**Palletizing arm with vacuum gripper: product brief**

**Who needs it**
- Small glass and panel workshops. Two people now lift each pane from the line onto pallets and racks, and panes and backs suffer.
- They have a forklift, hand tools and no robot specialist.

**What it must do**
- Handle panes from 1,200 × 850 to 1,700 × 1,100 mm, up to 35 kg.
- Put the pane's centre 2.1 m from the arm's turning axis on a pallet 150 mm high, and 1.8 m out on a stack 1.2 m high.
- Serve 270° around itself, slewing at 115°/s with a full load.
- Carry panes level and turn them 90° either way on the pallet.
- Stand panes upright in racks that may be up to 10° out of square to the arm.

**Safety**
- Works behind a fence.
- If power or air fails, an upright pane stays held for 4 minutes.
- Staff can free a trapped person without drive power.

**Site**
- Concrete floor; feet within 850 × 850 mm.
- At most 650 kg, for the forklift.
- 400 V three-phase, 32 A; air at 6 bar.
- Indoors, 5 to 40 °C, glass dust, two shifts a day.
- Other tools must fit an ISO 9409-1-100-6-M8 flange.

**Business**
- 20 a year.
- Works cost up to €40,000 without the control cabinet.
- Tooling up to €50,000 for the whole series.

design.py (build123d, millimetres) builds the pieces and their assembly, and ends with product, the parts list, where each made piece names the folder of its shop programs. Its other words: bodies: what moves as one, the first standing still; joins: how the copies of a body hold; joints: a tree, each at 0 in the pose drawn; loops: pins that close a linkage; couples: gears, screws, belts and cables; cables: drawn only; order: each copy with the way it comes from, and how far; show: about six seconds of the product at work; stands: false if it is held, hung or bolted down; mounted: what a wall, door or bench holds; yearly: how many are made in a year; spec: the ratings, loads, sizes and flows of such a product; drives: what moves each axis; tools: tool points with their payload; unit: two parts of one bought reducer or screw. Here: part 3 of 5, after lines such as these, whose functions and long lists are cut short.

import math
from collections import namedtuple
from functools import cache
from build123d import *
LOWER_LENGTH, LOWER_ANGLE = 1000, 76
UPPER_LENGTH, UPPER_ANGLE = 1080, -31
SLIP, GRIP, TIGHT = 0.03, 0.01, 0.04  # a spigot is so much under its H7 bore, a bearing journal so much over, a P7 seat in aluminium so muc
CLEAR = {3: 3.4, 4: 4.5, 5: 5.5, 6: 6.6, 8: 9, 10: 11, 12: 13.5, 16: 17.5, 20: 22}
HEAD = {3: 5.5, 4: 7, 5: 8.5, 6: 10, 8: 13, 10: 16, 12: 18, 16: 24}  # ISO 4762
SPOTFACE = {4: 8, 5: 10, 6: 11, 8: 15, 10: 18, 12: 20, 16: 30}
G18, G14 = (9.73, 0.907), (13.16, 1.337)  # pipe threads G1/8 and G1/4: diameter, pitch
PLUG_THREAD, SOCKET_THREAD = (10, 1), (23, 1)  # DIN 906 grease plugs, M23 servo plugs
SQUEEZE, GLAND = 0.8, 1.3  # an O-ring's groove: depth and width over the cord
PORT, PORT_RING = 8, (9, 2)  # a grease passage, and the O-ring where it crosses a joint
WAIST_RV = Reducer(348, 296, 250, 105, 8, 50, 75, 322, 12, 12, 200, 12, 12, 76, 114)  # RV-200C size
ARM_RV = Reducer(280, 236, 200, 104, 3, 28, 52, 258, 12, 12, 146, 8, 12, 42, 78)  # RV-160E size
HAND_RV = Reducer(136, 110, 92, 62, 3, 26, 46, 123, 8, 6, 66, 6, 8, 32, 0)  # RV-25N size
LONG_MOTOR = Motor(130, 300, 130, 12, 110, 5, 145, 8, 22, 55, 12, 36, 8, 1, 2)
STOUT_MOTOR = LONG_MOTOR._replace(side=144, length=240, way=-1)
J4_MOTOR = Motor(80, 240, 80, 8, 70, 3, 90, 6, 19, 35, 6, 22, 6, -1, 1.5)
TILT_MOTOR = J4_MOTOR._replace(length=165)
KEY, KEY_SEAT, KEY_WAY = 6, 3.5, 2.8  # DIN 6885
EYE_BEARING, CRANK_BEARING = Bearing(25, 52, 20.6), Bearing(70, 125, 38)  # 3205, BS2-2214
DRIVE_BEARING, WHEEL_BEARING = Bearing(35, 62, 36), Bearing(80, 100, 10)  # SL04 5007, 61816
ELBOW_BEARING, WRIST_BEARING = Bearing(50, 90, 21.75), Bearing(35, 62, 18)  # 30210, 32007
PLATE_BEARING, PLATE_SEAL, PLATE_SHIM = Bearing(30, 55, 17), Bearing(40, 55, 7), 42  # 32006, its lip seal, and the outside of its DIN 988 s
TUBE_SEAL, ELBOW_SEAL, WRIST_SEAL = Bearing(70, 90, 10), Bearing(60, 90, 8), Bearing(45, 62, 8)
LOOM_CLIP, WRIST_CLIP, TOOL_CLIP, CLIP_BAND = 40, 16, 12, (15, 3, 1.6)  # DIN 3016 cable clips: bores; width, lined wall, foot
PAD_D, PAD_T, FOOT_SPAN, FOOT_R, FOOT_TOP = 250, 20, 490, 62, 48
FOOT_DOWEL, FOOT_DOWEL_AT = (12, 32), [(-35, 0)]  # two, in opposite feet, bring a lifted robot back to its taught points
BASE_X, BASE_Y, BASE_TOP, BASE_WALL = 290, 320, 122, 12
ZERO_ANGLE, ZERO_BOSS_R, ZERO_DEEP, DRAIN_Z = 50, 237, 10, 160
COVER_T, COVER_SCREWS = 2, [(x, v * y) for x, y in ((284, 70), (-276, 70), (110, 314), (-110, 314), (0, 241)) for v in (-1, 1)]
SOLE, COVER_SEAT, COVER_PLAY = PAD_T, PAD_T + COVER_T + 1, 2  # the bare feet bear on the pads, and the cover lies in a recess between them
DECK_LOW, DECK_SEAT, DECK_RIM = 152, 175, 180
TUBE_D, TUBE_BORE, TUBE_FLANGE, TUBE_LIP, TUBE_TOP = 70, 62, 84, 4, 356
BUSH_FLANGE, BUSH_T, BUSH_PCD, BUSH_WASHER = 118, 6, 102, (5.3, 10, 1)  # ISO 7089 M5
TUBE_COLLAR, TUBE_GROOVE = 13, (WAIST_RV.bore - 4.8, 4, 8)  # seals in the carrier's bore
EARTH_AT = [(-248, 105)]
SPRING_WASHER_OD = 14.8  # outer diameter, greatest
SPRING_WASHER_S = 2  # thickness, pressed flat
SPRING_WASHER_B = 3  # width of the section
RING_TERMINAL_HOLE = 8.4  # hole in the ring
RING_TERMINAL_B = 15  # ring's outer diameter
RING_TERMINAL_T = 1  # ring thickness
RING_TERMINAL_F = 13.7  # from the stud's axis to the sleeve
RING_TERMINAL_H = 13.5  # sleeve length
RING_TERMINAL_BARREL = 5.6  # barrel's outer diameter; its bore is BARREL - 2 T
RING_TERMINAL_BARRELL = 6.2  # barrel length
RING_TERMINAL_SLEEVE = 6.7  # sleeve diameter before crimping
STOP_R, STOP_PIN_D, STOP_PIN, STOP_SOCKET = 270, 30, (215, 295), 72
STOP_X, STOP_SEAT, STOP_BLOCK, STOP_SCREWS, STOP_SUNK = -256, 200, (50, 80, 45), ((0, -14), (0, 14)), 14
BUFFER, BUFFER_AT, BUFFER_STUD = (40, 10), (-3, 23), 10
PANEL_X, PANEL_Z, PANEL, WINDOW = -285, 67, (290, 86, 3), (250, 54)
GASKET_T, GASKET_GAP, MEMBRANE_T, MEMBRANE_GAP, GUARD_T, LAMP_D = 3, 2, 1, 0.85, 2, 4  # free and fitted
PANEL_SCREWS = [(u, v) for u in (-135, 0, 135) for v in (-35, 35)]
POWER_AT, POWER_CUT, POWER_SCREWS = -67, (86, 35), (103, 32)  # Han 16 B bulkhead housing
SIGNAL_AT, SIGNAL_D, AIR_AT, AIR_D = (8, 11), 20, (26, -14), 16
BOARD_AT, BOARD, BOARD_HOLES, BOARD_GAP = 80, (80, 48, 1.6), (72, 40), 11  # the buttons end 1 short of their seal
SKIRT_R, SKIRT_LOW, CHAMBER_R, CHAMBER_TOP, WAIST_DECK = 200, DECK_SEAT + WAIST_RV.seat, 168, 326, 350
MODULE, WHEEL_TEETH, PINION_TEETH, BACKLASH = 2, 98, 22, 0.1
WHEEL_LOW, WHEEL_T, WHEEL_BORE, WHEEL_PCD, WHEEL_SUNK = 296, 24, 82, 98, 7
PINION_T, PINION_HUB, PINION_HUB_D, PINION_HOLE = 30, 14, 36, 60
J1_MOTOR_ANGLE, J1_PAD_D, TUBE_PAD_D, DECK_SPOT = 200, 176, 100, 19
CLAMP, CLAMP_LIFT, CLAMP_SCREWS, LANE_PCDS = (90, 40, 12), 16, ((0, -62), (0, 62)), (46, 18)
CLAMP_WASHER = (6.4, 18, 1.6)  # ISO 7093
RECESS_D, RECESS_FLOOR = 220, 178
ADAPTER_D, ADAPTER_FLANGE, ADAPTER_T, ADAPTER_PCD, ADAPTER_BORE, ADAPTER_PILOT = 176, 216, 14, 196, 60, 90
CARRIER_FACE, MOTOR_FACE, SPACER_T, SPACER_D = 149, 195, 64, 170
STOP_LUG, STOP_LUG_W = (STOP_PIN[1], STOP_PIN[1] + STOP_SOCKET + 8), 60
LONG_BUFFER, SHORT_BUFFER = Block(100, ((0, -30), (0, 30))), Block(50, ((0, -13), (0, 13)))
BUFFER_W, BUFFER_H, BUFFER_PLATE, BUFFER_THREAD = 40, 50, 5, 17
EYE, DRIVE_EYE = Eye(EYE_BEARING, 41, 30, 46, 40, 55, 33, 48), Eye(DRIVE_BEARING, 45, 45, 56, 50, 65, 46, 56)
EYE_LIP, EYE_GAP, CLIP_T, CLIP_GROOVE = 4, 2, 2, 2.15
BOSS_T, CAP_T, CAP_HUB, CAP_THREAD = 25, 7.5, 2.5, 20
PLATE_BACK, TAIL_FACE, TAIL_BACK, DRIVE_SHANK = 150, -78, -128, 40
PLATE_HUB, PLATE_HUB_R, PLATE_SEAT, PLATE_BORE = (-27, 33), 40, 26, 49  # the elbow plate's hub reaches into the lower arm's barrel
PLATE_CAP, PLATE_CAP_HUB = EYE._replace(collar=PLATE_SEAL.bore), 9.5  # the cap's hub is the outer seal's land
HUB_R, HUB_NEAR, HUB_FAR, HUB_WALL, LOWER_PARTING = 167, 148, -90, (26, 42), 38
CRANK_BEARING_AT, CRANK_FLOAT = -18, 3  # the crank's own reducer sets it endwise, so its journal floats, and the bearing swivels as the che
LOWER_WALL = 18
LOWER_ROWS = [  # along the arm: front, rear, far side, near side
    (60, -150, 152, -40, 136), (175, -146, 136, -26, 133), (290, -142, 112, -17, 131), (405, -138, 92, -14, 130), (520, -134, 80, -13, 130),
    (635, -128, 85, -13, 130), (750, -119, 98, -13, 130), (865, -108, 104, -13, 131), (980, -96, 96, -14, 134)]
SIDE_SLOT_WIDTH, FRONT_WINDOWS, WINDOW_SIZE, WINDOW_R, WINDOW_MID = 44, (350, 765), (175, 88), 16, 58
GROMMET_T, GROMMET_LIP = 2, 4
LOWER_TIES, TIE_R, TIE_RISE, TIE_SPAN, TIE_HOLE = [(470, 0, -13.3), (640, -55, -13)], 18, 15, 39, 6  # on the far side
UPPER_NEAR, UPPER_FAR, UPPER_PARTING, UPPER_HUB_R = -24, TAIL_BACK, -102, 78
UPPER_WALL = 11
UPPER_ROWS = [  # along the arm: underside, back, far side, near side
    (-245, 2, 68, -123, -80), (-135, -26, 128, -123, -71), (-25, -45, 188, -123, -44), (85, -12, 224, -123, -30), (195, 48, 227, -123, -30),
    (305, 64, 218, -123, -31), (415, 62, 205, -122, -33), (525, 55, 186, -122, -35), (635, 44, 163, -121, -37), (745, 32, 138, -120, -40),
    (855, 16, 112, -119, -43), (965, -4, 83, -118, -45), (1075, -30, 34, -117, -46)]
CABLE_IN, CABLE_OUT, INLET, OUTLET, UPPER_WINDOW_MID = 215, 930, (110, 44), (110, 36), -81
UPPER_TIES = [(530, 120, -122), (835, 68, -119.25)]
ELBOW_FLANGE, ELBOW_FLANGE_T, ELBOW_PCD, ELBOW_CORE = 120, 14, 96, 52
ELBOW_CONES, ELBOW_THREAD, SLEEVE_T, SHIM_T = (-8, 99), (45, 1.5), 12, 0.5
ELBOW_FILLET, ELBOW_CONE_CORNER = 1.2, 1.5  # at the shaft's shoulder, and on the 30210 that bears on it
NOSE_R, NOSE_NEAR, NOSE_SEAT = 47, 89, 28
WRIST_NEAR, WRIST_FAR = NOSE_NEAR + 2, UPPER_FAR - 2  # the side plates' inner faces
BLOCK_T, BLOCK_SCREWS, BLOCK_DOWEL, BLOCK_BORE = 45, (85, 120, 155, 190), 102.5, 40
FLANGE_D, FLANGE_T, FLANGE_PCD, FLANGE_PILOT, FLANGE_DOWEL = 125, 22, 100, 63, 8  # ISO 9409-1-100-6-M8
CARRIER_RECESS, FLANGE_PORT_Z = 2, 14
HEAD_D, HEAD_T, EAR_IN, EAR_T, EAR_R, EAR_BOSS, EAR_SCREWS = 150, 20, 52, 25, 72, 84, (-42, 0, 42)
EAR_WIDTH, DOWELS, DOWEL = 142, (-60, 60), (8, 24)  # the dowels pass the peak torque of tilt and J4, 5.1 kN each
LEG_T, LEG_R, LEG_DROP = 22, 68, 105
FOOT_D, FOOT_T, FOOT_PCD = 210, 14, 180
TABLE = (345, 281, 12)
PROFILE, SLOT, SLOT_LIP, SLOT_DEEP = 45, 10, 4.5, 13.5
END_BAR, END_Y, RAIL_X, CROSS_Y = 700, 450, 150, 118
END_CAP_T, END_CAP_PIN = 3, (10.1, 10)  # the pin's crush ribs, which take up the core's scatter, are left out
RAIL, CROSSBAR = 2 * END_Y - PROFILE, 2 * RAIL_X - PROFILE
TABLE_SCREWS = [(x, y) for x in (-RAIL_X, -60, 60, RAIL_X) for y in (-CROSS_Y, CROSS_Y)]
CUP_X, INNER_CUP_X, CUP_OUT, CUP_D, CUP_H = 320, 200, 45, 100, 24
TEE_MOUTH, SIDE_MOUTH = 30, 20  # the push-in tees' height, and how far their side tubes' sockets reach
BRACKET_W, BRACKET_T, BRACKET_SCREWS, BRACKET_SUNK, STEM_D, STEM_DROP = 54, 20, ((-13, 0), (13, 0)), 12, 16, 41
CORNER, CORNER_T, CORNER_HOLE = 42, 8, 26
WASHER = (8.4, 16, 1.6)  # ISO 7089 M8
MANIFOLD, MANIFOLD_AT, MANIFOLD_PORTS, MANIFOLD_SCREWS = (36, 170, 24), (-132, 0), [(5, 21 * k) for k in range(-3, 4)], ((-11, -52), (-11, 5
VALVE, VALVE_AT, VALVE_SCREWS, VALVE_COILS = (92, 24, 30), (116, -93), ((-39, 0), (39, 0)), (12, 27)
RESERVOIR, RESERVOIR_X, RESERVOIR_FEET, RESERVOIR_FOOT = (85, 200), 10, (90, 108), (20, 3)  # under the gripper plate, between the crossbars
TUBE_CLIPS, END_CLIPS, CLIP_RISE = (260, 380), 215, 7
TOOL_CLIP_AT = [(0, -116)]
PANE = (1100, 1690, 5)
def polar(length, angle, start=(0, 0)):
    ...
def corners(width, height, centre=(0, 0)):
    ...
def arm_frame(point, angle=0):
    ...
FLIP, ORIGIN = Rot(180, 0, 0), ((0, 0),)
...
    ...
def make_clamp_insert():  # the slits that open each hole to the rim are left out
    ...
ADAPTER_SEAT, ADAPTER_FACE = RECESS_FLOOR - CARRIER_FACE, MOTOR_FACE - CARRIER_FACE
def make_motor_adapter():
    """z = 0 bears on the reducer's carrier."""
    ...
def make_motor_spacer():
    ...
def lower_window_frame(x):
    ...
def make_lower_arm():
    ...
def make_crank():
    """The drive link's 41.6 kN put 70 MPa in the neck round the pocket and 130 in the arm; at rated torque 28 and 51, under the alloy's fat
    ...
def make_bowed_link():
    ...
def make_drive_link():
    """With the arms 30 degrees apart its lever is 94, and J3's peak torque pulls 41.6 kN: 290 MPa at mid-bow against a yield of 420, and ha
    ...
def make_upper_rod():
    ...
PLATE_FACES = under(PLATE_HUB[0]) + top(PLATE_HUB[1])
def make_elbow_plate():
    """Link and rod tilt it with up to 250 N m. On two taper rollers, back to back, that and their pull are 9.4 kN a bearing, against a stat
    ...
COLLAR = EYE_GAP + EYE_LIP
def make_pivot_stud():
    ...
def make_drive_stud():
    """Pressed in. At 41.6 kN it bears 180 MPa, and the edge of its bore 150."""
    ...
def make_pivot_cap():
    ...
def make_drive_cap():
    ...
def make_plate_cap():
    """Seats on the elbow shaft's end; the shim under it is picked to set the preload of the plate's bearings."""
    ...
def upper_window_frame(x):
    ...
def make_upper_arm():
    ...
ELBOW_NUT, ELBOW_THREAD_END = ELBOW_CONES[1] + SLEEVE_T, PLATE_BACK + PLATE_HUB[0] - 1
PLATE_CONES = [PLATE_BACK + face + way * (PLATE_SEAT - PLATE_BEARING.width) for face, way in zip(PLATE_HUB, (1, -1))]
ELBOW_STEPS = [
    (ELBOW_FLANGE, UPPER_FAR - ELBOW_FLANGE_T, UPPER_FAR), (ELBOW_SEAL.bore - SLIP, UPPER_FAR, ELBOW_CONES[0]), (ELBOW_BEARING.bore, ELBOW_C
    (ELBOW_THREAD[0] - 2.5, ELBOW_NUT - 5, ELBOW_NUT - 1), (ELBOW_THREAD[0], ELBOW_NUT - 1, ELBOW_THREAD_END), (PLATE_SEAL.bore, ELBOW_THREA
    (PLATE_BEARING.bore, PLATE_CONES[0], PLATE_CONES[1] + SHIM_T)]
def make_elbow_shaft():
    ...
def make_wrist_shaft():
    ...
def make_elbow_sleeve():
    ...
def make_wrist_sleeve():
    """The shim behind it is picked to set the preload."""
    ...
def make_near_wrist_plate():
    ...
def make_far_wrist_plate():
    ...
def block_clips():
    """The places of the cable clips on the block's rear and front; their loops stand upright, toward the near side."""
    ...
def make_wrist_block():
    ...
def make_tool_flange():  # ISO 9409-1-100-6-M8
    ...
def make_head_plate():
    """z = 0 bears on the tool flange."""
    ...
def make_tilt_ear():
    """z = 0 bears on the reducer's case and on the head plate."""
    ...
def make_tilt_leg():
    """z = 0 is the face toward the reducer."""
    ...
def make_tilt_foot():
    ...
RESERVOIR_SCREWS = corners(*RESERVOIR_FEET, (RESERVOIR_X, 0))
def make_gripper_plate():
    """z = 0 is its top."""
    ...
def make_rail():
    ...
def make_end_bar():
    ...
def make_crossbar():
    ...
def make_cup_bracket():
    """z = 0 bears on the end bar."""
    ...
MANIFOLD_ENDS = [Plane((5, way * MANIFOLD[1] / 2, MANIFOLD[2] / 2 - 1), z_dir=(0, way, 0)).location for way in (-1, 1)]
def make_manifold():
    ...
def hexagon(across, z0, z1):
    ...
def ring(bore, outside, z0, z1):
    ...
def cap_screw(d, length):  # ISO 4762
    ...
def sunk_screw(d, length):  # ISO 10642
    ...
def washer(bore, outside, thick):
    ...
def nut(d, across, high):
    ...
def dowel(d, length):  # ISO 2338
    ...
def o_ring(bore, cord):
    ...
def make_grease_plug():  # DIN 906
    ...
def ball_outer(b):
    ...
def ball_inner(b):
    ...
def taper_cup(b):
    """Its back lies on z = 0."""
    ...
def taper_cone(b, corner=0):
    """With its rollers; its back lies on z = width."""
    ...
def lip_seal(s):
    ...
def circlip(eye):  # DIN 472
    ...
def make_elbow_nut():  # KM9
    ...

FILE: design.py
def reducer_case(rv):
    """Pin ring with its flange and gear stages; z = 0 is the carrier's output face."""
    with BuildPart() as part:
        add(shaft((rv.body - SLIP, rv.proud, rv.back), (rv.flange, rv.back, rv.seat), (rv.body - SLIP, rv.seat, rv.seat + 14), (rv.body - 12, rv.seat + 14, rv.length), lead=0.5))
        add(shaft((rv.carrier + 0.2, 0, rv.seat), (113 if rv is WAIST_RV else rv.bore, rv.seat, rv.length)), mode=Mode.SUBTRACT)
        add(ring(rv.body - 4.8, rv.body, rv.seat + 5, rv.seat + 9), mode=Mode.SUBTRACT)
        cut(hole(CLEAR[rv.screw] - 0.4, rv.seat - rv.back), top(rv.seat, case_holes(rv)))
    return part.part


def reducer_carrier(rv):
    """Output shaft in its main bearings."""
    with BuildPart() as part:
        add(shaft((rv.carrier - SLIP, 0, rv.seat - 0.1), lead=0.5))
        cut(hole(rv.bore, rv.length - (22 if rv is HAND_RV else 0)), top(rv.length))
        cut(hole(rv.carrier_screw, 2 * rv.carrier_screw), under(0, carrier_holes(rv)))
        if rv is ARM_RV:
            cut(sealed_seat(ADAPTER_PILOT, 5, LONG_MOTOR.cord), under(0))
        if rv is WAIST_RV:
            cut(seat(rv.bore, 2), under(0))
        cut(hole(PORT, rv.seat), under(0, [polar(rv.port, ZERO_ANGLE if rv is WAIST_RV else 90)]))  # the grease's way to the output face
    return part.part


def make_input_sleeve():
    """The centre gear of the hollow reducer, in the reducer's frame."""
    face = WHEEL_LOW - DECK_SEAT
    with BuildPart() as part:
        add(shaft((112.8, WAIST_RV.seat, face), (WHEEL_BORE - SLIP, face, face + 6), lead=0.5))
        add(shaft((TUBE_D + 4, 0, face + 6)), mode=Mode.SUBTRACT)
        cut(hole(6, 16), top(face, WHEEL_HOLES))
    return part.part


def input_gear(motor, rv, tip):
    """Slips over the motor's shaft; z = 0 is the motor's flange. Its teeth lie inside the reducer, and the grease passes round it."""
    d = rv.bore - 3
    with BuildPart() as part:
        add(shaft((d, -tip, -motor.shoulder), lead=0.5))
        add(shaft((motor.shaft, -motor.reach - 1, 0)), mode=Mode.SUBTRACT)
        add(keyway(motor, -motor.reach - 1, 0), mode=Mode.SUBTRACT)
        cut(counterbored(motor.end_screw, tip - motor.reach, tip - motor.reach - 9), under(-tip))
    return part.part


def octagon(side, corner):
    h = side / 2
    return Face(Wire.make_polygon([(u * a, v * b) for (u, v), flip in (((1, 1), 1), ((-1, 1), -1), ((-1, -1), 1), ((1, -1), -1)) for a, b in ((h, h - corner), (h - corner, h))[::flip]]))


def socket_places(motor):
    """The mouths of the power and encoder sockets, on the +Y side; they open along X, to the motor's way."""
    return [Plane((20 * motor.way, motor.side / 2 + 20, motor.length - back), z_dir=(motor.way, 0, 0)).location for back in (54, 20)]


def motor_stator(motor):
    """Housing with the winding, the end shields and the sockets; z = 0 is the flange, the shaft points to -Z."""
    m, rear = motor, motor.length - 0.55 * motor.flange
    notch = m.pcd / 2 * math.sqrt(0.5) - HEAD[m.screw] / 2 - 1
    with BuildPart() as part:
        extrude(octagon(m.flange, 0.08 * m.flange), m.foot)
        add(shaft((m.spigot - SLIP, -m.pilot, 0)))
        add(prism(octagon(m.side, m.side / 2 - notch + 3), m.foot, rear))
        add(pad(octagon(m.side - 3, m.side / 2 - notch + 5), rear, m.length, 3, 0))
        add(Pos(-m.side / 2, 0.15 * m.side, m.length / 2) * Rot(0, -90, 0) * prism(oblong(0.45 * m.side, 0.17 * m.side, 2), -1, 0.6))  # rating plate
        cut(hole(HEAD[m.screw] + 3, 0, m.length), top(m.foot, motor_holes(m)))
        for place in socket_places(m):
            add(place * shaft((26, -32, -10), (SOCKET_THREAD[0], -10, 0)))
            add(Pos(0, place.position.Y, place.position.Z) * Rot(90, 0, 0) * shaft((22, 0, 23)))
        bore = 0.5 * m.flange
        add(shaft((m.shaft + 8.2, -m.pilot, m.foot + 6), (bore + 1, m.foot + 6, rear - 8), (m.shaft + 0.2, rear - 8, rear), (0.66 * m.flange, rear, m.length - 6)), mode=Mode.SUBTRACT)
        cut(hole(CLEAR[m.screw], m.foot), top(m.foot, motor_holes(m)))
    return part.part


def motor_rotor(motor):
    m, rear = motor, motor.length - 0.55 * motor.flange
    with BuildPart() as part:
        add(shaft((m.shaft, -m.reach, -m.shoulder), (m.shaft + 8, -m.shoulder, m.foot + 6.1), (0.5 * m.flange, m.foot + 6.1, rear - 8.1), (m.shaft, rear - 8.1, m.length - 12)))
        add(key_place(m) * parallel_key(m), mode=Mode.SUBTRACT)
        cut(hole(m.end_screw, 2.5 * m.end_screw), under(-m.reach))
    return part.part


def motor_brake(motor):
    rear = motor.length - 0.55 * motor.flange
    return ring(motor.shaft + 0.4, 0.66 * motor.flange, rear, rear + 0.28 * motor.flange)


def motor_encoder(motor):
    return shaft((46, motor.length - 20, motor.length - 6)).cut(shaft((motor.shaft + 0.4, 0, motor.length - 11)))


def key_place(motor):
    return Pos(motor.shaft / 2 - KEY_SEAT, 0, 3 - motor.reach + motor.key / 2) * Rot(0, 90, 0)


def parallel_key(motor):  # DIN 6885 A
    return prism(slot_between((KEY / 2 - motor.key / 2, 0), (motor.key / 2 - KEY / 2, 0), KEY), 0, KEY)


def make_motor_plug():
    return shaft((28, -8, 14), (23, 14, 36), (16, 36, 44), lead=1).cut(hole(SOCKET_THREAD[0], 8))


def make_power_connector():
    with BuildPart() as part:
        extrude(oblong(113, 43, 4), 4)
        extrude(oblong(93, 43, 5), 28)
        extrude(oblong(84, 34, 3), 22, dir=(0, 0, -1))
        add(prism(oblong(84, 34, 3), 16, 28), mode=Mode.SUBTRACT)
        cut(hole(CLEAR[4], 4), top(4, corners(*POWER_SCREWS)))
    return part.part


def bulkhead(d, across, high):
    return shaft((d, -14, 0), (d + 2, 0, high)).fuse(hexagon(across, 0, 5)).cut(shaft((d / 2, -14, high)))


def make_standoff():
    return nut(3, 5.5, BOARD_GAP)


def make_slot_nut():
    """z = 0 bears under the lips."""
    with BuildPart() as part:
        with BuildSketch(Plane.YZ):
            half = [(4.85, 1.8), (4.85, 0), (7.5, 0), (7.5, -5), (5, -7.5)]
            Polygon(*half, *[(-u, v) for u, v in half[::-1]], align=None)
        extrude(amount=11, both=True)
        cut(hole(8, 10), top(2))
    return part.part


def make_end_cap():
    """Its pin is pressed into the profile's core."""
    with BuildPart() as part:
        add(pad(oblong(PROFILE, PROFILE, 3), 0, END_CAP_T, 1, 0))
        add(hole(*END_CAP_PIN))
    return part.part


def make_tube_clip():
    """z = 0 lies on the profile; the foot grips under the lips of its slot."""
    with BuildPart() as part:
        with BuildSketch(Plane.XZ):
            half = [(4.9, 0), (4.9, -SLOT_LIP), (7.5, -SLOT_LIP), (7.5, -SLOT_LIP - 2)]
            Polygon((9, 2), (9, 0), *half, *[(-u, v) for u, v in half[::-1]], (-9, 0), (-9, 2), align=None)
            with Locations((0, CLIP_RISE)):
                Circle(6.5)
                Circle(4, mode=Mode.SUBTRACT)
        extrude(amount=6, both=True)
    return part.part


def cable_tie(wall):
    """Goes through two holes in a wall that lies on z = 0, and round the cables inside."""
    loop = lambda t: belt((0, wall + TIE_RISE, TIE_R + t), (1 - TIE_R, 1, 1 + t), (TIE_R - 1, 1, 1 + t))
    with BuildPart() as part:
        extrude(Plane.YZ * (loop(1.3) - loop(0)), 2.4, both=True)
        add(prism(oblong(7.9, 8, 1.6), -5.6, -0.5))
    return part.part


def clip_eye(bore):
    """The middle of a cable clip's loop; the cables run along its X."""
    r = bore / 2 + CLIP_BAND[1]
    return Pos(0, r + 7, r)


def cable_clip(bore):  # DIN 3016; band and lining are drawn as one
    """z = 0 bears on the work, and its screw stands on the origin."""
    width, wall, foot = CLIP_BAND
    _, y, z = clip_eye(bore).position
    with BuildPart() as part:
        with BuildSketch(Plane.YZ):
            Polygon((-8, 0), (y, 0), (y, foot), (-8, foot), align=None)
            with Locations((y, z)):
                Circle(bore / 2 + wall)
                Circle(bore / 2, mode=Mode.SUBTRACT)
        extrude(amount=width / 2, both=True)
        cut(hole(CLEAR[6], foot), top(foot))
    return part.part


def make_buffer():
    return turned((0, -BUFFER_STUD), (4, -BUFFER_STUD), (4, 0), (BUFFER[0] / 2, 0), (BUFFER[0] / 2, BUFFER[1], 3), (0, BUFFER[1]))


def buffer_plate(buffer):
    return sheet(pierced(oblong(BUFFER_W, buffer.length, 3), (CLEAR[6], buffer.screws)), BUFFER_PLATE)


def buffer_block(buffer):
    """Bonded to its plate; the screws go down through it."""
    with BuildPart() as part:
        add(pad(oblong(BUFFER_W, buffer.length, 3), BUFFER_PLATE, BUFFER_H, 2, 0))
        cut(hole(SPOTFACE[6], BUFFER_H), top(BUFFER_H, buffer.screws))
    return part.part


@cache
def beam_wall(arm, grow):
    rows, parting, corner, wall = (LOWER_ROWS, LOWER_PARTING, 17, LOWER_WALL) if arm == "lower" else (UPPER_ROWS, UPPER_PARTING, 14, UPPER_WALL)
    return beam(rows, parting, corner, -grow).cut(beam(rows, parting, corner, wall + grow))


def grommet(arm, frame, size, span):
    """A U-section strip round the edge of a cable window, in the arm's frame."""
    window = lambda grow: frame * prism(oblong(*[side + 2 * grow for side in size], WINDOW_R + grow), *span)
    with BuildPart() as part:
        add(beam_wall(arm, GROMMET_T))
        add(window(GROMMET_LIP), mode=Mode.INTERSECT)
        add(window(-GROMMET_T), mode=Mode.SUBTRACT)
        add(beam_wall(arm, 0).cut(window(0)), mode=Mode.SUBTRACT)
    return part.part


def make_window_grommet():
    return grommet("lower", lower_window_frame(FRONT_WINDOWS[0]), WINDOW_SIZE, (-150, 0))


def make_front_grommet():
    return grommet("lower", lower_window_frame(FRONT_WINDOWS[1]), WINDOW_SIZE, (0, 150))


def make_inlet_grommet():
    return grommet("upper", upper_window_frame(CABLE_IN), INLET, (0, 110))


def make_outlet_grommet():
    return grommet("upper", upper_window_frame(CABLE_OUT), OUTLET, (45, 130))


def make_spring_washer_washer():
    with BuildPart() as washer:
        Cylinder(SPRING_WASHER_OD / 2, SPRING_WASHER_S, align=(Align.CENTER, Align.CENTER, Align.MIN))
        Cylinder(SPRING_WASHER_OD / 2 - SPRING_WASHER_B, 3 * SPRING_WASHER_S, mode=Mode.SUBTRACT)
        with Locations(Location((SPRING_WASHER_OD / 2, 0, SPRING_WASHER_S / 2), (30, 0, 0))):  # the slanting split
            Box(SPRING_WASHER_OD / 2, 0.12 * SPRING_WASHER_B + 0.1, 4 * SPRING_WASHER_S, mode=Mode.SUBTRACT)
    return washer.part


def make_ring_terminal_terminal():
    with BuildPart() as terminal:
        with BuildSketch():
            Circle(RING_TERMINAL_B / 2)
            with Locations((RING_TERMINAL_F / 2 - 0.1, 0)):
                Rectangle(RING_TERMINAL_F - 0.2, 0.85 * RING_TERMINAL_BARREL)  # the neck, which runs into the barrel
            Circle(RING_TERMINAL_HOLE / 2, mode=Mode.SUBTRACT)
        extrude(amount=RING_TERMINAL_T)
        with BuildSketch(Plane.YZ.offset(RING_TERMINAL_F - 0.8)):
            with Locations((0, RING_TERMINAL_BARREL / 2)):
                Circle(RING_TERMINAL_BARREL / 2)
                Circle(RING_TERMINAL_BARREL / 2 - RING_TERMINAL_T, mode=Mode.SUBTRACT)
        extrude(amount=RING_TERMINAL_BARRELL)
    return terminal.part


def make_ring_terminal_sleeve():
    with BuildPart() as sleeve:
        with BuildSketch(Plane.YZ.offset(RING_TERMINAL_F)):
            with Locations((0, RING_TERMINAL_BARREL / 2)):
                Circle(RING_TERMINAL_SLEEVE / 2)
                Circle(RING_TERMINAL_BARREL / 2 + 0.03, mode=Mode.SUBTRACT)
        extrude(amount=RING_TERMINAL_H)
        fillet(sleeve.edges().filter_by(GeomType.CIRCLE).group_by(Axis.X)[-1].sort_by(SortBy.RADIUS)[-1], 0.2)
    return sleeve.part


def make_corner_bracket():
    """Its legs lie along +X and +Y."""
    with BuildPart() as part:
        with BuildSketch():
            Polygon((0, 0), (CORNER, 0), (CORNER, CORNER_T), (CORNER_T, CORNER), (0, CORNER), align=None)
        extrude(amount=CORNER / 2, both=True)
        add(prism(oblong(60, 60, 2, (30 + CORNER_T, 30 + CORNER_T)), 4 - CORNER / 2, CORNER / 2 - 4), mode=Mode.SUBTRACT)
        cut(hole(CLEAR[8], CORNER_T), CORNER_SCREWS)
    return part.part


CORNER_SCREWS = [Plane((CORNER_HOLE, CORNER_T, 0), x_dir=(1, 0, 0), z_dir=(0, 1, 0)).location, Plane((CORNER_T, CORNER_HOLE, 0), x_dir=(0, 1, 0), z_dir=(1, 0, 0)).location]


def make_spring_stem():  # its plunger slides 10 against the spring; drawn as one piece, hanging at its stop
    """Level compensator; z = 0 is the bracket's underside."""
    coils = [(d, z, z + 1.5) for k in range(6) for d, z in ((15, -27 + 3 * k), (10, -25.5 + 3 * k))]
    with BuildPart() as part:
        add(shaft((10, -28, -27), *coils, (STEM_D, -9, BRACKET_T + 9), (14, BRACKET_T + 9, BRACKET_T + 20)))
        add([hexagon(19, -STEM_DROP, -28), hexagon(19, -5, 0)])
        add(shaft((G14[0], -STEM_DROP, 11 - STEM_DROP), (5, 11 - STEM_DROP, BRACKET_T + 11), (G18[0], BRACKET_T + 11, BRACKET_T + 20)), mode=Mode.SUBTRACT)
    return part.part


def make_cup_fitting():
    return shaft((34, -9, -5), (G14[0], -5, 9)).fuse(hexagon(17, -5, 0)).cut(shaft((6, -9, 9)))


def make_cup():
    r = CUP_D / 2
    return turned((3, -9), (17, -9), (17, -6), (24, -7), (r - 12, -14), (r, 2 - CUP_H), (r, -CUP_H), (r - 3, -CUP_H), (r - 14, -19), (3, -16))


def make_push_in():
    """Straight fitting, G1/8 to a tube of 8."""
    return shaft((G18[0], -6, 0), (13, 0, 20)).fuse(hexagon(14, 0, 6)).cut(shaft((5, -6, 4), (8, 4, 20)))


SIDE_PORT = Plane((0, 0, 12), z_dir=(-1, 0, 0)).location


def side_fitting(high, *bores):
    """G1/8 to a tube of 8 that leaves along -X."""
    with BuildPart() as part:
        add(shaft((G18[0], -6, 0), (13, 0, high)))
        add([hexagon(14, 0, 5), SIDE_PORT * shaft((12, 0, SIDE_MOUTH))])
        add([shaft(*bores), SIDE_PORT * shaft((4, 0, 6), (8, 6, SIDE_MOUTH))], mode=Mode.SUBTRACT)
    return part.part


def make_push_in_tee():
    """A second tube enters from above."""
    return side_fitting(TEE_MOUTH, (5, -6, 15), (8, 15, TEE_MOUTH))


def make_push_in_elbow():
    return side_fitting(19, (5, -6, 13))


RESERVOIR_PORT = Plane((-RESERVOIR[1] / 2, 0, -RESERVOIR[0] / 2 - 24), z_dir=(-1, 0, 0)).location


def make_reservoir():
    """It lies along X, and its two feet bear on z = 0."""
    (d, long), (wide, thick) = RESERVOIR, RESERVOIR_FOOT
    lying = Pos(-long / 2, 0, -d / 2 - 1) * Rot(0, 90, 0)
    with BuildPart() as part:
        add(lying * turned((0, 0), (d / 2, 0, 6), (d / 2, long, 6), (0, long)))
        for x in (-RESERVOIR_FEET[0] / 2, RESERVOIR_FEET[0] / 2):
            add([prism(oblong(wide, RESERVOIR_FEET[1] + wide, 4, (x, 0)), -thick, 0), prism(oblong(wide, d / 2, 2, (x, 0)), -d / 4, 0)])
        add(lying * turned((0, 7), (d / 2 - 2, 7, 4), (d / 2 - 2, long - 2, 4), (0, long - 2)), mode=Mode.SUBTRACT)
        cut(hole(CLEAR[6], thick), top(0, corners(*RESERVOIR_FEET)))
        cut(hole(G18[0], 8), [RESERVOIR_PORT])
    return part.part


def make_ejector():
    return shaft((G18[0], -7, 0), (18, 0, 52), (13, 52, 68)).fuse(hexagon(17, 0, 6)).cut(shaft((5, -7, 54), (8, 54, 68)))


def make_vacuum_switch():
    return shaft((G18[0], -7, 0), (16, 0, 34), (9, 34, 44)).fuse(hexagon(17, 0, 6))


VALVE_PORTS = [Plane((x, -VALVE[1] / 2, 20), x_dir=(0, 0, 1), z_dir=(0, -1, 0)).location for x in (-30, -10, 10, 30)]  # cups, reservoir, ejector, supply


def make_valve():
    with BuildPart() as part:
        extrude(oblong(*VALVE[:2], 2), VALVE[2])
        add(prism(oblong(46, 30, 3, VALVE_COILS), 2, VALVE[2]))
        cut(hole(CLEAR[4], VALVE[2]), top(VALVE[2], VALVE_SCREWS))
        cut(hole(G18[0], 8), VALVE_PORTS)
    return part.part


def make_pane():
    return prism(oblong(*PANE[:2], 3), -PANE[2], 0)


# ================================================================ where the copies go
J1_AT, J4_AT, TILT_AT = Pos(0, 0, DECK_SEAT), AT_BLOCK * Pos(0, 0, -HAND_RV.seat), AT_TILT * Pos(0, 0, EAR_IN - HAND_RV.seat)
ARM_CASES = under(CARRIER_FACE, frame=AT_LOWER) + top(-CARRIER_FACE, frame=AT_CRANK)
ADAPTERS = [cheek * Pos(0, 0, CARRIER_FACE) for cheek in CHEEKS]
J1_MOTOR_AT = Pos(*J1_MOTOR, WAIST_DECK) * Rot(0, 0, 180)
J1_ROTOR_AT = Pos(*J1_MOTOR, WAIST_DECK) * Rot(0, 0, J1_MOTOR_ANGLE + 180 + 180 / PINION_TEETH)
J2_MOTOR_AT, J3_MOTOR_AT = CHEEKS[0] * Pos(0, 0, MOTOR_FACE), CHEEKS[1] * Pos(0, 0, MOTOR_FACE + SPACER_T)
J4_MOTOR_AT, TILT_MOTOR_AT = AT_BLOCK * Pos(0, 0, BLOCK_T) * Rot(0, 0, -90), AT_TILT * Pos(0, 0, EAR_IN + BLOCK_T)
MOTORS = [(LONG_MOTOR, J1_MOTOR_AT), (STOUT_MOTOR, J2_MOTOR_AT), (LONG_MOTOR, J3_MOTOR_AT), (J4_MOTOR, J4_MOTOR_AT), (TILT_MOTOR, TILT_MOTOR_AT)]
PLUGS = [place * socket for motor, place in MOTORS for socket in socket_places(motor)]
WHEEL_AT = Pos(0, 0, WHEEL_LOW) * Rot(0, 0, J1_MOTOR_ANGLE)
PINION_AT = J1_ROTOR_AT * Pos(0, 0, -LONG_MOTOR.shoulder - PINION_T - PINION_HUB)
# Each pivot: z = 0 on its boss, +Z toward the eye. Waist lug, plate rear, plate front, wrist lug. The drive link's: crank, tail.
PIVOTS = top(PLATE_BACK + BOSS_T, [LUG], SIDE) + top(PLATE_BACK + BOSS_T, [REAR], AT_ELBOW) + under(PLATE_BACK, [FRONT], AT_ELBOW) + top(WRIST_NEAR + BOSS_T, [FRONT], AT_WRIST)
EYES = [pivot * Pos(0, 0, COLLAR) for pivot in PIVOTS]
CLIPS = [eye * Pos(0, 0, EYE_BEARING.width) for eye in EYES]
CAPS = CLIPS + [pivot * Pos(0, 0, -BOSS_T) * FLIP for pivot in PIVOTS] + top(WRIST_NEAR + BOSS_T, frame=AT_WRIST) + under(WRIST_FAR - BOSS_T, frame=AT_WRIST)
DRIVE_PIVOTS = top(TAIL_FACE, [CRANK_PIN], SIDE) + top(TAIL_FACE, [TAIL], AT_UPPER)
DRIVE_EYES = [pivot * Pos(0, 0, COLLAR) for pivot in DRIVE_PIVOTS]
DRIVE_CLIPS = [eye * Pos(0, 0, DRIVE_BEARING.width) for eye in DRIVE_EYES]
DRIVE_CAPS = DRIVE_CLIPS + [pivot * Pos(0, 0, TAIL_BACK - TAIL_FACE) * FLIP for pivot in DRIVE_PIVOTS]
LONG_BUFFERS, SHORT_BUFFERS = [AT_LOWER * place for place in NEAR_SEATS], [AT_LOWER * place for place in FAR_SEATS] + [HEEL_SEAT]
PLATE_CUPS, PLATE_CAP_AT = [AT_ELBOW * Pos(0, 0, PLATE_BACK) * face * Pos(0, 0, -PLATE_SEAT) for face in PLATE_FACES], AT_ELBOW * Pos(0, 0, ELBOW_STEPS[-1][2])
ELBOW_CUPS = under(ELBOW_CONES[0] + ELBOW_BEARING.width, frame=AT_ELBOW) + top(ELBOW_CONES[1] - ELBOW_BEARING.width, frame=AT_ELBOW)
WRIST_CUPS = under(UPPER_FAR + NOSE_SEAT, frame=AT_WRIST) + top(NOSE_NEAR - NOSE_SEAT, frame=AT_WRIST)
AT_FRAME = AT_TABLE * Pos(0, 0, -TABLE[2] - PROFILE / 2)
CORNERS = [AT_FRAME * Pos(u * CROSSBAR / 2, v * (y - PROFILE / 2)) * Rot(0, 0, 90 * k) for y in (END_Y, CROSS_Y) for k, (u, v) in enumerate(((-1, -1), (1, -1), (1, 1), (-1, 1)))]
CORNER_FIXINGS = [corner * screw for corner in CORNERS for screw in CORNER_SCREWS]
BRACKETS = [AT_FRAME * Pos(x, y, -PROFILE / 2) * Rot(0, 0, 180 * (y < 0)) for x, y in corners(2 * CUP_X, 2 * END_Y) + corners(2 * INNER_CUP_X, 2 * END_Y)]
STEMS = [bracket * Pos(0, CUP_OUT, -BRACKET_T) for bracket in BRACKETS]
AT_MANIFOLD, AT_VALVE, AT_BOARD = AT_TABLE * Pos(*MANIFOLD_AT), AT_TABLE * Pos(*VALVE_AT), AT_PANEL * Pos(BOARD_AT, 0, -BOARD_GAP - BOARD[2])
AT_RESERVOIR = AT_TABLE * Pos(RESERVOIR_X, 0, -TABLE[2])
ON_STEMS, ON_MANIFOLD, ON_VALVE = [stem * Pos(0, 0, BRACKET_T + 20) for stem in STEMS], top(MANIFOLD[2], MANIFOLD_PORTS, AT_MANIFOLD), [AT_VALVE * port for port in VALVE_PORTS]
FITTINGS = ON_MANIFOLD + ON_VALVE + [AT_RESERVOIR * RESERVOIR_PORT]
# The outer cups' tees look inward, and the inner cups' elbows outward
TEES = [Pos(*place.position) * Rot(0, 0, 180 * (place.position.X < J4_X)) for place in ON_STEMS[:4]]
ELBOWS = [Pos(*place.position) * Rot(0, 0, 180 * (place.position.X > J4_X)) for place in ON_STEMS[4:]]
CUP_LIPS = STEMS[0].position.Z - STEM_DROP - CUP_H
AT_SPACER, AT_EAR = CHEEKS[1] * Pos(0, 0, MOTOR_FACE), AT_TILT * Pos(0, 0, EAR_IN)
AT_LEG, AT_STOP, AT_GUARD = AT_TILT * Pos(0, 0, LEG_FACE), Pos(STOP_X, 0, STOP_SEAT), AT_PANEL * Pos(BOARD_AT, 0, PANEL[2] + MEMBRANE_GAP)
GREASE_PLUGS = [BASE_PLUG, WAIST_PLUG, AT_LOWER * HUB_PLUG, *[top(ADAPTER_FACE, ADAPTER_PORT, adapter)[0] for adapter in ADAPTERS], AT_CRANK * CRANK_PLUG,
                AT_BLOCK * BLOCK_PLUG, AT_FLANGE * FLANGE_PLUG, AT_EAR * EAR_PLUG, *under(-LEG_T, frame=AT_LEG)]
PORTS = top(DECK_SEAT, DRAIN) + [under(0, ADAPTER_PORT, adapter)[0] for adapter in ADAPTERS] + top(FLANGE_T, frame=AT_FLANGE) + top(-CARRIER_RECESS, frame=AT_LEG)
WRIST_CLIPS, TOOL_CLIP_ON = [AT_BLOCK * place for place in block_clips()], top(0, TOOL_CLIP_AT, AT_TABLE)[0] * Rot(0, 0, 180)
CABLE_CLIPS = [LOOM_CLIP_AT, *WRIST_CLIPS, TOOL_CLIP_ON]
CLAMPS = [Pos(0, 0, WAIST_DECK + CLAMP_LIFT) * Rot(0, 0, angle) for angle in (0, 180)]
EARTH_ROOF = BASE_TOP - BASE_WALL - 2
EARTH_LUG = under(EARTH_ROOF - 6.8, EARTH_AT)[0]


def each(piece, places):
    return [place * piece for place in places]


def spigot_ring(rv, cases):
    return each(o_ring(rv.body - 4.8, 3), [case * Pos(0, 0, rv.seat + 7) for case in cases])


def face_ring(d, cord, places):
    return each(o_ring(d, cord), [place * Pos(0, 0, -SQUEEZE * cord / 2) for place in places])


def case_screws(rv, cases):
    return [place for case in cases for place in under(rv.back, case_holes(rv), case)]


def motor_screws(*motors):
    return [spot for motor, place in motors for spot in top(motor.foot, motor_holes(motor), place)]

if __name__ == "__main__":
    assembly = Compound(children=[
        make_base(),  # Base-1
        *each(make_floor_pad(), PADS),  # Floor pad
        *each(dowel(*FOOT_DOWEL), [place * Pos(0, 0, -FOOT_DOWEL[1] / 2) for place in FOOT_DOWELS]),  # Foot dowel
        *each(cap_screw(16, 45), top(FOOT_TOP, FEET)),  # Foot screw
        Pos(0, 0, COVER_SEAT - COVER_T) * make_base_cover(),  # Base cover-1
        *each(cap_screw(5, 10), under(COVER_SEAT - COVER_T, COVER_SCREWS)),  # Cover screw
        LOOM_CLIP_AT * cable_clip(LOOM_CLIP),  # Loom clip-1
        *each(cable_clip(WRIST_CLIP), WRIST_CLIPS),  # Wrist clip
        TOOL_CLIP_ON * cable_clip(TOOL_CLIP),  # Gripper clip-1
        *each(cap_screw(6, 12), [clip * Pos(0, 0, CLIP_BAND[2]) for clip in CABLE_CLIPS]),  # Clip screw
        Pos(*EARTH_AT[0], BASE_TOP) * washer(*WASHER),  # Earth washer-1
        Pos(*EARTH_AT[0], BASE_TOP + WASHER[2]) * cap_screw(8, 35),  # Earth screw-1
        *each(nut(8, 13, 6.8), under(EARTH_ROOF, EARTH_AT) + [EARTH_LUG * Pos(0, 0, RING_TERMINAL_T + SPRING_WASHER_S)]),  # Earth nut
        EARTH_LUG * Pos(0, 0, RING_TERMINAL_T) * make_spring_washer_washer(),  # Earth lock washer-1
        EARTH_LUG * make_ring_terminal_terminal(),  # Earth lug-1
        EARTH_LUG * make_ring_terminal_sleeve(),  # Earth lug sleeve-1
        AT_STOP * make_stop_block(),  # Stop block-1
        *each(make_buffer(), [AT_STOP * place for place in BUFFERS]),  # Buffer
        *each(cap_screw(12, 50), top(STOP_SEAT + STOP_BLOCK[2] - STOP_SUNK, STOP_SCREWS, Pos(STOP_X, 0))),  # Stop screw
        AT_PANEL * make_connector_plate(),  # Connector plate-1
        PANEL_SEAT * make_plate_gasket(),  # Plate gasket-1
        *each(cap_screw(5, 12), top(PANEL[2], PANEL_SCREWS, AT_PANEL)),  # Plate screw
        AT_PANEL * Pos(POWER_AT, 0, PANEL[2]) * make_power_connector(),  # Power connector-1
        *each(cap_screw(4, 12), top(PANEL[2] + 4, corners(*POWER_SCREWS, (POWER_AT, 0)), AT_PANEL)),  # Connector screw
        *each(nut(4, 7, 3.2), under(0, corners(*POWER_SCREWS, (POWER_AT, 0)), AT_PANEL)),  # Connector nut
        AT_PANEL * Pos(*SIGNAL_AT, PANEL[2]) * bulkhead(SIGNAL_D, 25, 24),  # Signal connector-1
        AT_PANEL * Pos(*SIGNAL_AT, -3) * nut(SIGNAL_D, 24, 3),  # Signal nut-1
        AT_PANEL * Pos(*AIR_AT, PANEL[2]) * bulkhead(AIR_D, 19, 18),  # Air inlet-1
        AT_PANEL * Pos(*AIR_AT, -2.5) * nut(AIR_D, 19, 2.5),  # Air inlet nut-1
        AT_BOARD * make_brake_board(),  # Brake board-1
        *each(make_standoff(), top(BOARD[2], corners(*BOARD_HOLES), AT_BOARD)),  # Standoff
        *each(cap_screw(3, 6), under(0, corners(*BOARD_HOLES), AT_BOARD)),  # Board screw
        AT_GUARD * Pos(0, 0, -MEMBRANE_GAP) * make_button_seal(),  # Button seal-1
        AT_GUARD * make_button_guard(),  # Button guard-1
        *each(cap_screw(3, 10), top(GUARD_T, corners(*BOARD_HOLES), AT_GUARD)),  # Guard screw
        J1_AT * make_cable_tube(),  # Cable tube-1
        Pos(0, 0, DECK_LOW) * make_tube_bush(),  # Tube bush-1
        *each(washer(*BUSH_WASHER), under(DECK_LOW - BUSH_T, BUSH_HOLES)),  # Bush washer
        *each(cap_screw(5, 16), under(DECK_LOW - BUSH_T - BUSH_WASHER[2], BUSH_HOLES)),  # Bush screw
        J1_AT * Pos(0, 0, sum(TUBE_GROOVE[1:]) / 2) * o_ring(TUBE_GROOVE[0], 3),  # Tube O-ring-1
        J1_AT * reducer_carrier(WAIST_RV),  # J1 carrier-1
        J1_AT * reducer_case(WAIST_RV),  # J1 case-1
        J1_AT * Rot(0, 0, J1_MOTOR_ANGLE) * make_input_sleeve(),  # J1 input sleeve-1
        *spigot_ring(WAIST_RV, [J1_AT]),  # J1 O-ring
        *each(cap_screw(12, 45), under(DECK_LOW, carrier_holes(WAIST_RV))),  # J1 carrier screw
        *each(cap_screw(12, 55), case_screws(WAIST_RV, [J1_AT]) + case_screws(ARM_RV, ARM_CASES)),  # Case screw
        WHEEL_AT * make_j1_wheel(),  # J1 wheel-1
        *each(cap_screw(6, 30), top(WHEEL_T - WHEEL_SUNK, WHEEL_HOLES, WHEEL_AT)),  # Wheel screw
        Pos(0, 0, CHAMBER_TOP) * ball_outer(WHEEL_BEARING),  # Wheel bearing outer ring-1
        Pos(0, 0, CHAMBER_TOP) * ball_inner(WHEEL_BEARING),  # Wheel bearing inner ring-1
        PINION_AT * make_j1_pinion(),  # J1 pinion-1
        PINION_AT * FLIP * washer(8.4, 30, 3),  # Pinion washer-1
        PINION_AT * FLIP * Pos(0, 0, 3) * cap_screw(8, 20),  # Pinion screw-1
        make_waist(),  # Waist-1
        Pos(0, 0, WAIST_DECK - TUBE_SEAL.width) * lip_seal(TUBE_SEAL),  # Tube seal-1
        *each(make_cable_clamp(), CLAMPS),  # Cable clamp
        CLAMPS[0] * make_clamp_insert(),  # Clamp insert-1
        *each(cap_screw(5, 50), [clamp * CLAMP_HEAD for clamp in CLAMPS]),  # Cross screw
        *each(washer(*CLAMP_WASHER[:2], CLAMP_LIFT), top(WAIST_DECK, CLAMP_SCREWS)),  # Clamp spacer
        *each(washer(*CLAMP_WASHER), top(WAIST_DECK + CLAMP_LIFT + CLAMP[2], CLAMP_SCREWS)),  # Clamp washer
        *each(cap_screw(6, 40), top(WAIST_DECK + CLAMP_LIFT + CLAMP[2] + CLAMP_WASHER[2], CLAMP_SCREWS)),  # Clamp screw
        Pos(STOP_R, 0, STOP_LUG[0]) * make_stop_pin(),  # Stop pin-1
        Pos(STOP_R, 0, STOP_LUG[1]) * cap_screw(10, 25),  # Stop pin screw-1
        *each(make_grease_plug(), GREASE_PLUGS),  # Grease plug
        *face_ring(*PORT_RING, PORTS),  # Port O-ring
        *each(buffer_plate(LONG_BUFFER), LONG_BUFFERS),  # Long buffer plate
        *each(buffer_block(LONG_BUFFER), LONG_BUFFERS),  # Long buffer
        *each(buffer_plate(SHORT_BUFFER), SHORT_BUFFERS),  # Short buffer plate
        *each(buffer_block(SHORT_BUFFER), SHORT_BUFFERS),  # Short buffer
        *each(cap_screw(6, 20), [place * Pos(0, 0, BUFFER_PLATE) for place in buffer_holes(LONG_BUFFER, LONG_BUFFERS) + buffer_holes(SHORT_BUFFER, SHORT_BUFFERS)]),  # Buffer screw
        *each(motor_stator(LONG_MOTOR), [J1_MOTOR_AT, J3_MOTOR_AT]),  # Long motor stator
        *each(motor_rotor(LONG_MOTOR), [J1_ROTOR_AT, J3_MOTOR_AT]),  # Long motor rotor
        *each(motor_brake(LONG_MOTOR), [J1_MOTOR_AT, J3_MOTOR_AT]),  # Long motor brake
        *each(motor_encoder(LONG_MOTOR), [J1_MOTOR_AT, J3_MOTOR_AT]),  # Long motor encoder
        J2_MOTOR_AT * motor_stator(STOUT_MOTOR),  # J2 motor stator-1
        J2_MOTOR_AT * motor_rotor(STOUT_MOTOR),  # J2 motor rotor-1
        J2_MOTOR_AT * motor_brake(STOUT_MOTOR),  # J2 motor brake-1
        J2_MOTOR_AT * motor_encoder(STOUT_MOTOR),  # J2 motor encoder-1
        J4_MOTOR_AT * motor_stator(J4_MOTOR),  # J4 motor stator-1
        J4_MOTOR_AT * motor_rotor(J4_MOTOR),  # J4 motor rotor-1
        J4_MOTOR_AT * motor_brake(J4_MOTOR),  # J4 motor brake-1
        J4_MOTOR_AT * motor_encoder(J4_MOTOR),  # J4 motor encoder-1
        TILT_MOTOR_AT * motor_stator(TILT_MOTOR),  # Tilt motor stator-1
        TILT_MOTOR_AT * motor_rotor(TILT_MOTOR),  # Tilt motor rotor-1
        TILT_MOTOR_AT * motor_brake(TILT_MOTOR),  # Tilt motor brake-1
        TILT_MOTOR_AT * motor_encoder(TILT_MOTOR),  # Tilt motor encoder-1
        *face_ring(LONG_MOTOR.spigot, LONG_MOTOR.cord, [J1_MOTOR_AT, J2_MOTOR_AT, AT_SPACER, J3_MOTOR_AT]),  # Motor O-ring
        *face_ring(J4_MOTOR.spigot, J4_MOTOR.cord, [J4_MOTOR_AT, TILT_MOTOR_AT]),  # Small motor O-ring
        *each(make_motor_plug(), PLUGS),  # Motor plug
        *each(parallel_key(LONG_MOTOR), [place * key_place(LONG_MOTOR) for place in (J1_ROTOR_AT, J2_MOTOR_AT, J3_MOTOR_AT)]),  # Long key
        *each(parallel_key(J4_MOTOR), [place * key_place(J4_MOTOR) for place in (J4_MOTOR_AT, TILT_MOTOR_AT)]),  # Short key
        *each(cap_screw(8, 25), motor_screws(*MOTORS[:2])),  # Motor screw
        *each(cap_screw(8, 90), motor_screws(MOTORS[2])),  # Spacer screw
        *each(cap_screw(6, 20), motor_screws(*MOTORS[3:])),  # Small motor screw
        *each(make_motor_adapter(), ADAPTERS),  # Motor adapter
        *face_ring(ADAPTER_PILOT, LONG_MOTOR.cord, ADAPTERS),  # Adapter O-ring
        AT_SPACER * make_motor_spacer(),  # Motor spacer-1
        *each(cap_screw(10, 40), [place for cheek in CHEEKS for place in top(RECESS_FLOOR + ADAPTER_T, ADAPTER_HOLES, cheek)]),  # Adapter screw
        *each(cap_screw(12, 55), [place for cheek in CHEEKS for place in top(MOTOR_FACE - 13, carrier_holes(ARM_RV), cheek)]),  # Shoulder carrier screw
        *each(reducer_carrier(ARM_RV), [adapter * FLIP for adapter in ADAPTERS]),  # Shoulder carrier
        *each(reducer_case(ARM_RV), ARM_CASES),  # Shoulder case
        *spigot_ring(ARM_RV, ARM_CASES),  # Shoulder O-ring
        J2_MOTOR_AT * input_gear(LONG_MOTOR, ARM_RV, 140),  # J2 input gear-1
        J3_MOTOR_AT * input_gear(LONG_MOTOR, ARM_RV, 140 + SPACER_T),  # J3 input gear-1
        *each(cap_screw(8, 25), [place * Pos(0, 0, -LONG_MOTOR.reach - 9) * FLIP for place in (J2_MOTOR_AT, J3_MOTOR_AT)]),  # Gear screw
        AT_LOWER * make_lower_arm(),  # Lower arm-1
        *each(cable_tie(LOWER_WALL), [AT_LOWER * Pos(*tie) for tie in LOWER_TIES]),  # Lower tie
        AT_LOWER * make_window_grommet(),  # Window grommet-1
        AT_LOWER * make_front_grommet(),  # Front grommet-1
        AT_CRANK * make_crank(),  # Crank-1
        AT_SHOULDER * Pos(0, 0, CRANK_BEARING_AT) * ball_outer(CRANK_BEARING),  # Crank bearing outer ring-1
        AT_SHOULDER * Pos(0, 0, CRANK_BEARING_AT) * ball_inner(CRANK_BEARING),  # Crank bearing inner ring-1
        arm_frame(LUG, LOWER_ANGLE) * Pos(0, 0, PLATE_BACK + BOSS_T + EYE_GAP) * make_bowed_link(),  # Bowed link-1
        arm_frame(CRANK_PIN, LOWER_ANGLE) * Pos(0, 0, TAIL_FACE + EYE_GAP) * make_drive_link(),  # Drive link-1
        AT_ELBOW * Pos(0, 0, PLATE_BACK) * make_elbow_plate(),  # Elbow plate-1
        *each(taper_cup(PLATE_BEARING), PLATE_CUPS),  # Plate bearing outer ring
        *each(taper_cone(PLATE_BEARING), PLATE_CUPS),  # Plate bearing inner ring
        *each(lip_seal(PLATE_SEAL), [cup * Pos(0, 0, PLATE_BEARING.width + 1) for cup in PLATE_CUPS]),  # Plate seal
        AT_ELBOW * Pos(0, 0, PLATE_CONES[1]) * washer(PLATE_BEARING.bore + 0.1, PLATE_SHIM, SHIM_T),  # Plate shim-1
        PLATE_CAP_AT * make_plate_cap(),  # Plate cap-1
        PLATE_CAP_AT * Pos(0, 0, PLATE_CAP_HUB + CAP_T - CAP_HUB) * sunk_screw(10, 30),  # Plate cap screw-1
        AT_ELBOW * Pos(*FRONT, PLATE_BACK - EYE_GAP - EYE.thick) * Rot(0, 0, UPPER_ANGLE) * make_upper_rod(),  # Upper rod-1
        *each(make_pivot_stud(), PIVOTS),  # Pivot stud
        *each(make_drive_stud(), DRIVE_PIVOTS),  # Drive stud
        *each(ball_outer(EYE_BEARING), EYES),  # Eye bearing outer ring
        *each(ball_inner(EYE_BEARING), EYES),  # Eye bearing inner ring
        *each(circlip(EYE), CLIPS),  # Circlip
        *each(make_pivot_cap(), CAPS),  # Pivot cap
        *each(sunk_screw(10, 25), [place * Pos(0, 0, CAP_T) for place in CAPS]),  # Cap screw
        *each(ball_outer(DRIVE_BEARING), DRIVE_EYES),  # Drive bearing outer ring
        *each(ball_inner(DRIVE_BEARING), DRIVE_EYES),  # Drive bearing inner ring
        *each(circlip(DRIVE_EYE), DRIVE_CLIPS),  # Drive circlip
        *each(make_drive_cap(), DRIVE_CAPS),  # Drive cap
        *each(sunk_screw(10, 25), [place * Pos(0, 0, CAP_T) for place in DRIVE_CAPS]),  # Drive cap screw
        AT_UPPER * make_upper_arm(),  # Upper arm-1
        AT_UPPER * make_inlet_grommet(),  # Inlet grommet-1
        AT_UPPER * make_outlet_grommet(),  # Outlet grommet-1
        *each(cable_tie(UPPER_WALL), [AT_UPPER * Pos(*tie) for tie in UPPER_TIES]),  # Upper tie
        AT_UPPER * make_elbow_shaft(),  # Elbow shaft-1
        *each(cap_screw(10, 35), under(UPPER_FAR - ELBOW_FLANGE_T, ELBOW_HOLES, AT_UPPER)),  # Elbow screw
        *each(taper_cup(ELBOW_BEARING), ELBOW_CUPS),  # Elbow bearing outer ring
        *each(taper_cone(ELBOW_BEARING, ELBOW_CONE_CORNER), ELBOW_CUPS),  # Elbow bearing inner ring
        *each(lip_seal(ELBOW_SEAL), [cup * Pos(0, 0, ELBOW_BEARING.width + 3) for cup in ELBOW_CUPS]),  # Elbow seal
        AT_ELBOW * Pos(0, 0, ELBOW_CONES[1]) * make_elbow_sleeve(),  # Elbow sleeve-1
        AT_ELBOW * Pos(0, 0, ELBOW_NUT) * make_elbow_nut(),  # Elbow nut-1
        AT_WRIST * make_wrist_shaft(),  # Wrist shaft-1
        *each(taper_cup(WRIST_BEARING), WRIST_CUPS),  # Wrist bearing outer ring
        *each(taper_cone(WRIST_BEARING), WRIST_CUPS),  # Wrist bearing inner ring
        *each(lip_seal(WRIST_SEAL), [cup * Pos(0, 0, WRIST_BEARING.width + 1) for cup in WRIST_CUPS]),  # Wrist seal
        *each(make_wrist_sleeve(), [cup * Pos(0, 0, WRIST_BEARING.width) for cup in WRIST_CUPS]),  # Wrist sleeve
        *each(washer(WRIST_BEARING.bore + 0.1, WRIST_SEAL.bore, SHIM_T), [cup * Pos(0, 0, WRIST_BEARING.width + SLEEVE_T - SHIM_T) for cup in WRIST_CUPS]),  # Wrist shim
        AT_WRIST * Pos(0, 0, WRIST_NEAR) * make_near_wrist_plate(),  # Near wrist plate-1
        AT_WRIST * Pos(0, 0, WRIST_FAR - BOSS_T) * make_far_wrist_plate(),  # Far wrist plate-1
        AT_BLOCK * make_wrist_block(),  # Wrist block-1
        *each(cap_screw(8, 30), top(WRIST_NEAR + BOSS_T - 9, NEAR_SCREWS, AT_WRIST) + under(WRIST_FAR - BOSS_T + 9, FAR_SCREWS, AT_WRIST)),  # Wrist screw
        *each(dowel(6, 24), top(WRIST_NEAR - 10, WRIST_DOWEL, AT_WRIST) + under(WRIST_FAR + 10, WRIST_DOWEL, AT_WRIST)),  # Wrist dowel
        J4_AT * reducer_case(HAND_RV),  # J4 case-1
        J4_AT * Rot(0, 0, 180 / HAND_RV.carrier_count) * reducer_carrier(HAND_RV),  # J4 carrier-1
        J4_MOTOR_AT * input_gear(J4_MOTOR, HAND_RV, 66),  # J4 input gear-1
        TILT_AT * reducer_case(HAND_RV),  # Tilt case-1
        TILT_AT * reducer_carrier(HAND_RV),  # Tilt carrier-1
        TILT_MOTOR_AT * input_gear(J4_MOTOR, HAND_RV, 66),  # Tilt input gear-1
        *spigot_ring(HAND_RV, [J4_AT, TILT_AT]),  # Small O-ring
        *each(cap_screw(6, 30), case_screws(HAND_RV, [J4_AT, TILT_AT])),  # Small case screw
        *each(cap_screw(6, 20), [place * Pos(0, 0, -J4_MOTOR.reach - 9) * FLIP for place in (J4_MOTOR_AT, TILT_MOTOR_AT)]),  # Small gear screw
        AT_FLANGE * make_tool_flange(),  # Tool flange-1
        *each(cap_screw(8, 20), under(14, J4_CARRIER_HOLES, AT_FLANGE)),  # Flange screw
        AT_FLANGE * Pos(*FLANGE_PIN[0], -8) * dowel(FLANGE_DOWEL, 16),  # Flange dowel-1
        AT_FLANGE * make_head_plate(),  # Head plate-1
        *each(cap_screw(8, 25), under(9 - HEAD_T, FLANGE_HOLES, AT_FLANGE)),  # Head screw
        AT_EAR * make_tilt_ear(),  # Tilt ear-1
        *each(cap_screw(10, 45), top(EAR_T, EAR_HOLES, AT_EAR)),  # Ear screw
        *each(dowel(*DOWEL), top(-DOWEL[1] / 2, EAR_DOWELS, AT_EAR) + top(FOOT_T - DOWEL[1] / 2, LEG_DOWELS, AT_TABLE)),  # Tilt dowel
        AT_LEG * make_tilt_leg(),  # Tilt leg-1
        *each(cap_screw(8, 25), under(LEG_FACE - LEG_T + 9, carrier_holes(HAND_RV), AT_TILT)),  # Leg screw
        AT_TABLE * make_tilt_foot(),  # Tilt foot-1
        *each(sunk_screw(10, 35), under(0, LEG_HOLES, AT_TABLE)),  # Sole screw
        *each(cap_screw(8, 25), top(FOOT_T, FOOT_HOLES, AT_TABLE)),  # Tilt foot screw
        AT_TABLE * make_gripper_plate(),  # Gripper plate-1
        *each(washer(*WASHER), top(0, TABLE_SCREWS, AT_TABLE)),  # Gripper plate washer
        *each(cap_screw(8, 25), top(WASHER[2], TABLE_SCREWS, AT_TABLE)),  # Gripper plate screw
        *each(make_rail(), [AT_FRAME * Pos(x, 0) * Rot(0, 0, 90) for x in (-RAIL_X, RAIL_X)]),  # Rail
        *each(make_end_bar(), top(0, [(0, -END_Y), (0, END_Y)], AT_FRAME)),  # End bar
        *each(make_end_cap(), [AT_FRAME * Pos(x, y) * Rot(0, math.copysign(90, x), 0) for x, y in corners(END_BAR, 2 * END_Y)]),  # End cap
        *each(make_crossbar(), top(0, [(0, -CROSS_Y), (0, CROSS_Y)], AT_FRAME)),  # Crossbar
        *each(make_tube_clip(), top(PROFILE / 2, [spot for y in TUBE_CLIPS for spot in corners(2 * RAIL_X, 2 * y)], AT_FRAME)),  # Tube clip
        *each(make_tube_clip(), [place * Rot(0, 0, 90) for place in top(PROFILE / 2, corners(2 * END_CLIPS, 2 * END_Y), AT_FRAME)]),  # Tube clip
        *each(make_corner_bracket(), CORNERS),  # Corner bracket

        *each(cap_screw(8, 20), CORNER_FIXINGS),  # Corner screw
        *each(make_slot_nut(), [AT_FRAME * Pos(x, y, PROFILE / 2 - SLOT_LIP) * Rot(0, 0, 90 * (abs(x) == RAIL_X)) for x, y in TABLE_SCREWS]),  # Slot nut
        *each(make_slot_nut(), [place * Pos(0, 0, -CORNER_T - SLOT_LIP) for place in CORNER_FIXINGS]),  # Slot nut
        *each(make_slot_nut(), [place for bracket in BRACKETS for place in under(SLOT_LIP, BRACKET_SCREWS, bracket)]),  # Slot nut
        *each(make_cup_bracket(), BRACKETS),  # Cup bracket
        *each(cap_screw(8, 20), [place for bracket in BRACKETS for place in under(BRACKET_SUNK - BRACKET_T, BRACKET_SCREWS, bracket)]),  # Bracket screw
        *each(make_spring_stem(), STEMS),  # Spring stem
        *each(nut(STEM_D, 24, 8), [stem * Pos(0, 0, BRACKET_T) for stem in STEMS]),  # Stem nut
        *each(make_cup_fitting(), [stem * Pos(0, 0, -STEM_DROP) for stem in STEMS]),  # Cup fitting
        *each(make_cup(), [stem * Pos(0, 0, -STEM_DROP) for stem in STEMS]),  # Suction cup
        AT_MANIFOLD * make_manifold(),  # Manifold-1
        AT_MANIFOLD * MANIFOLD_ENDS[0] * make_ejector(),  # Ejector-1
        AT_MANIFOLD * MANIFOLD_ENDS[1] * make_vacuum_switch(),  # Vacuum switch-1
        AT_VALVE * make_valve(),  # Valve-1
        *each(cap_screw(4, 35), top(MANIFOLD[2], MANIFOLD_SCREWS, AT_MANIFOLD)),  # Manifold screw
        *each(cap_screw(4, 40), top(VALVE[2], VALVE_SCREWS, AT_VALVE)),  # Valve screw
        AT_RESERVOIR * make_reservoir(),  # Reservoir-1
        *each(cap_screw(6, 12), under(-TABLE[2] - RESERVOIR_FOOT[1], RESERVOIR_SCREWS, AT_TABLE)),  # Reservoir screw
        *each(make_push_in(), FITTINGS),  # Push-in fitting
        *each(make_push_in_tee(), TEES),  # Push-in tee
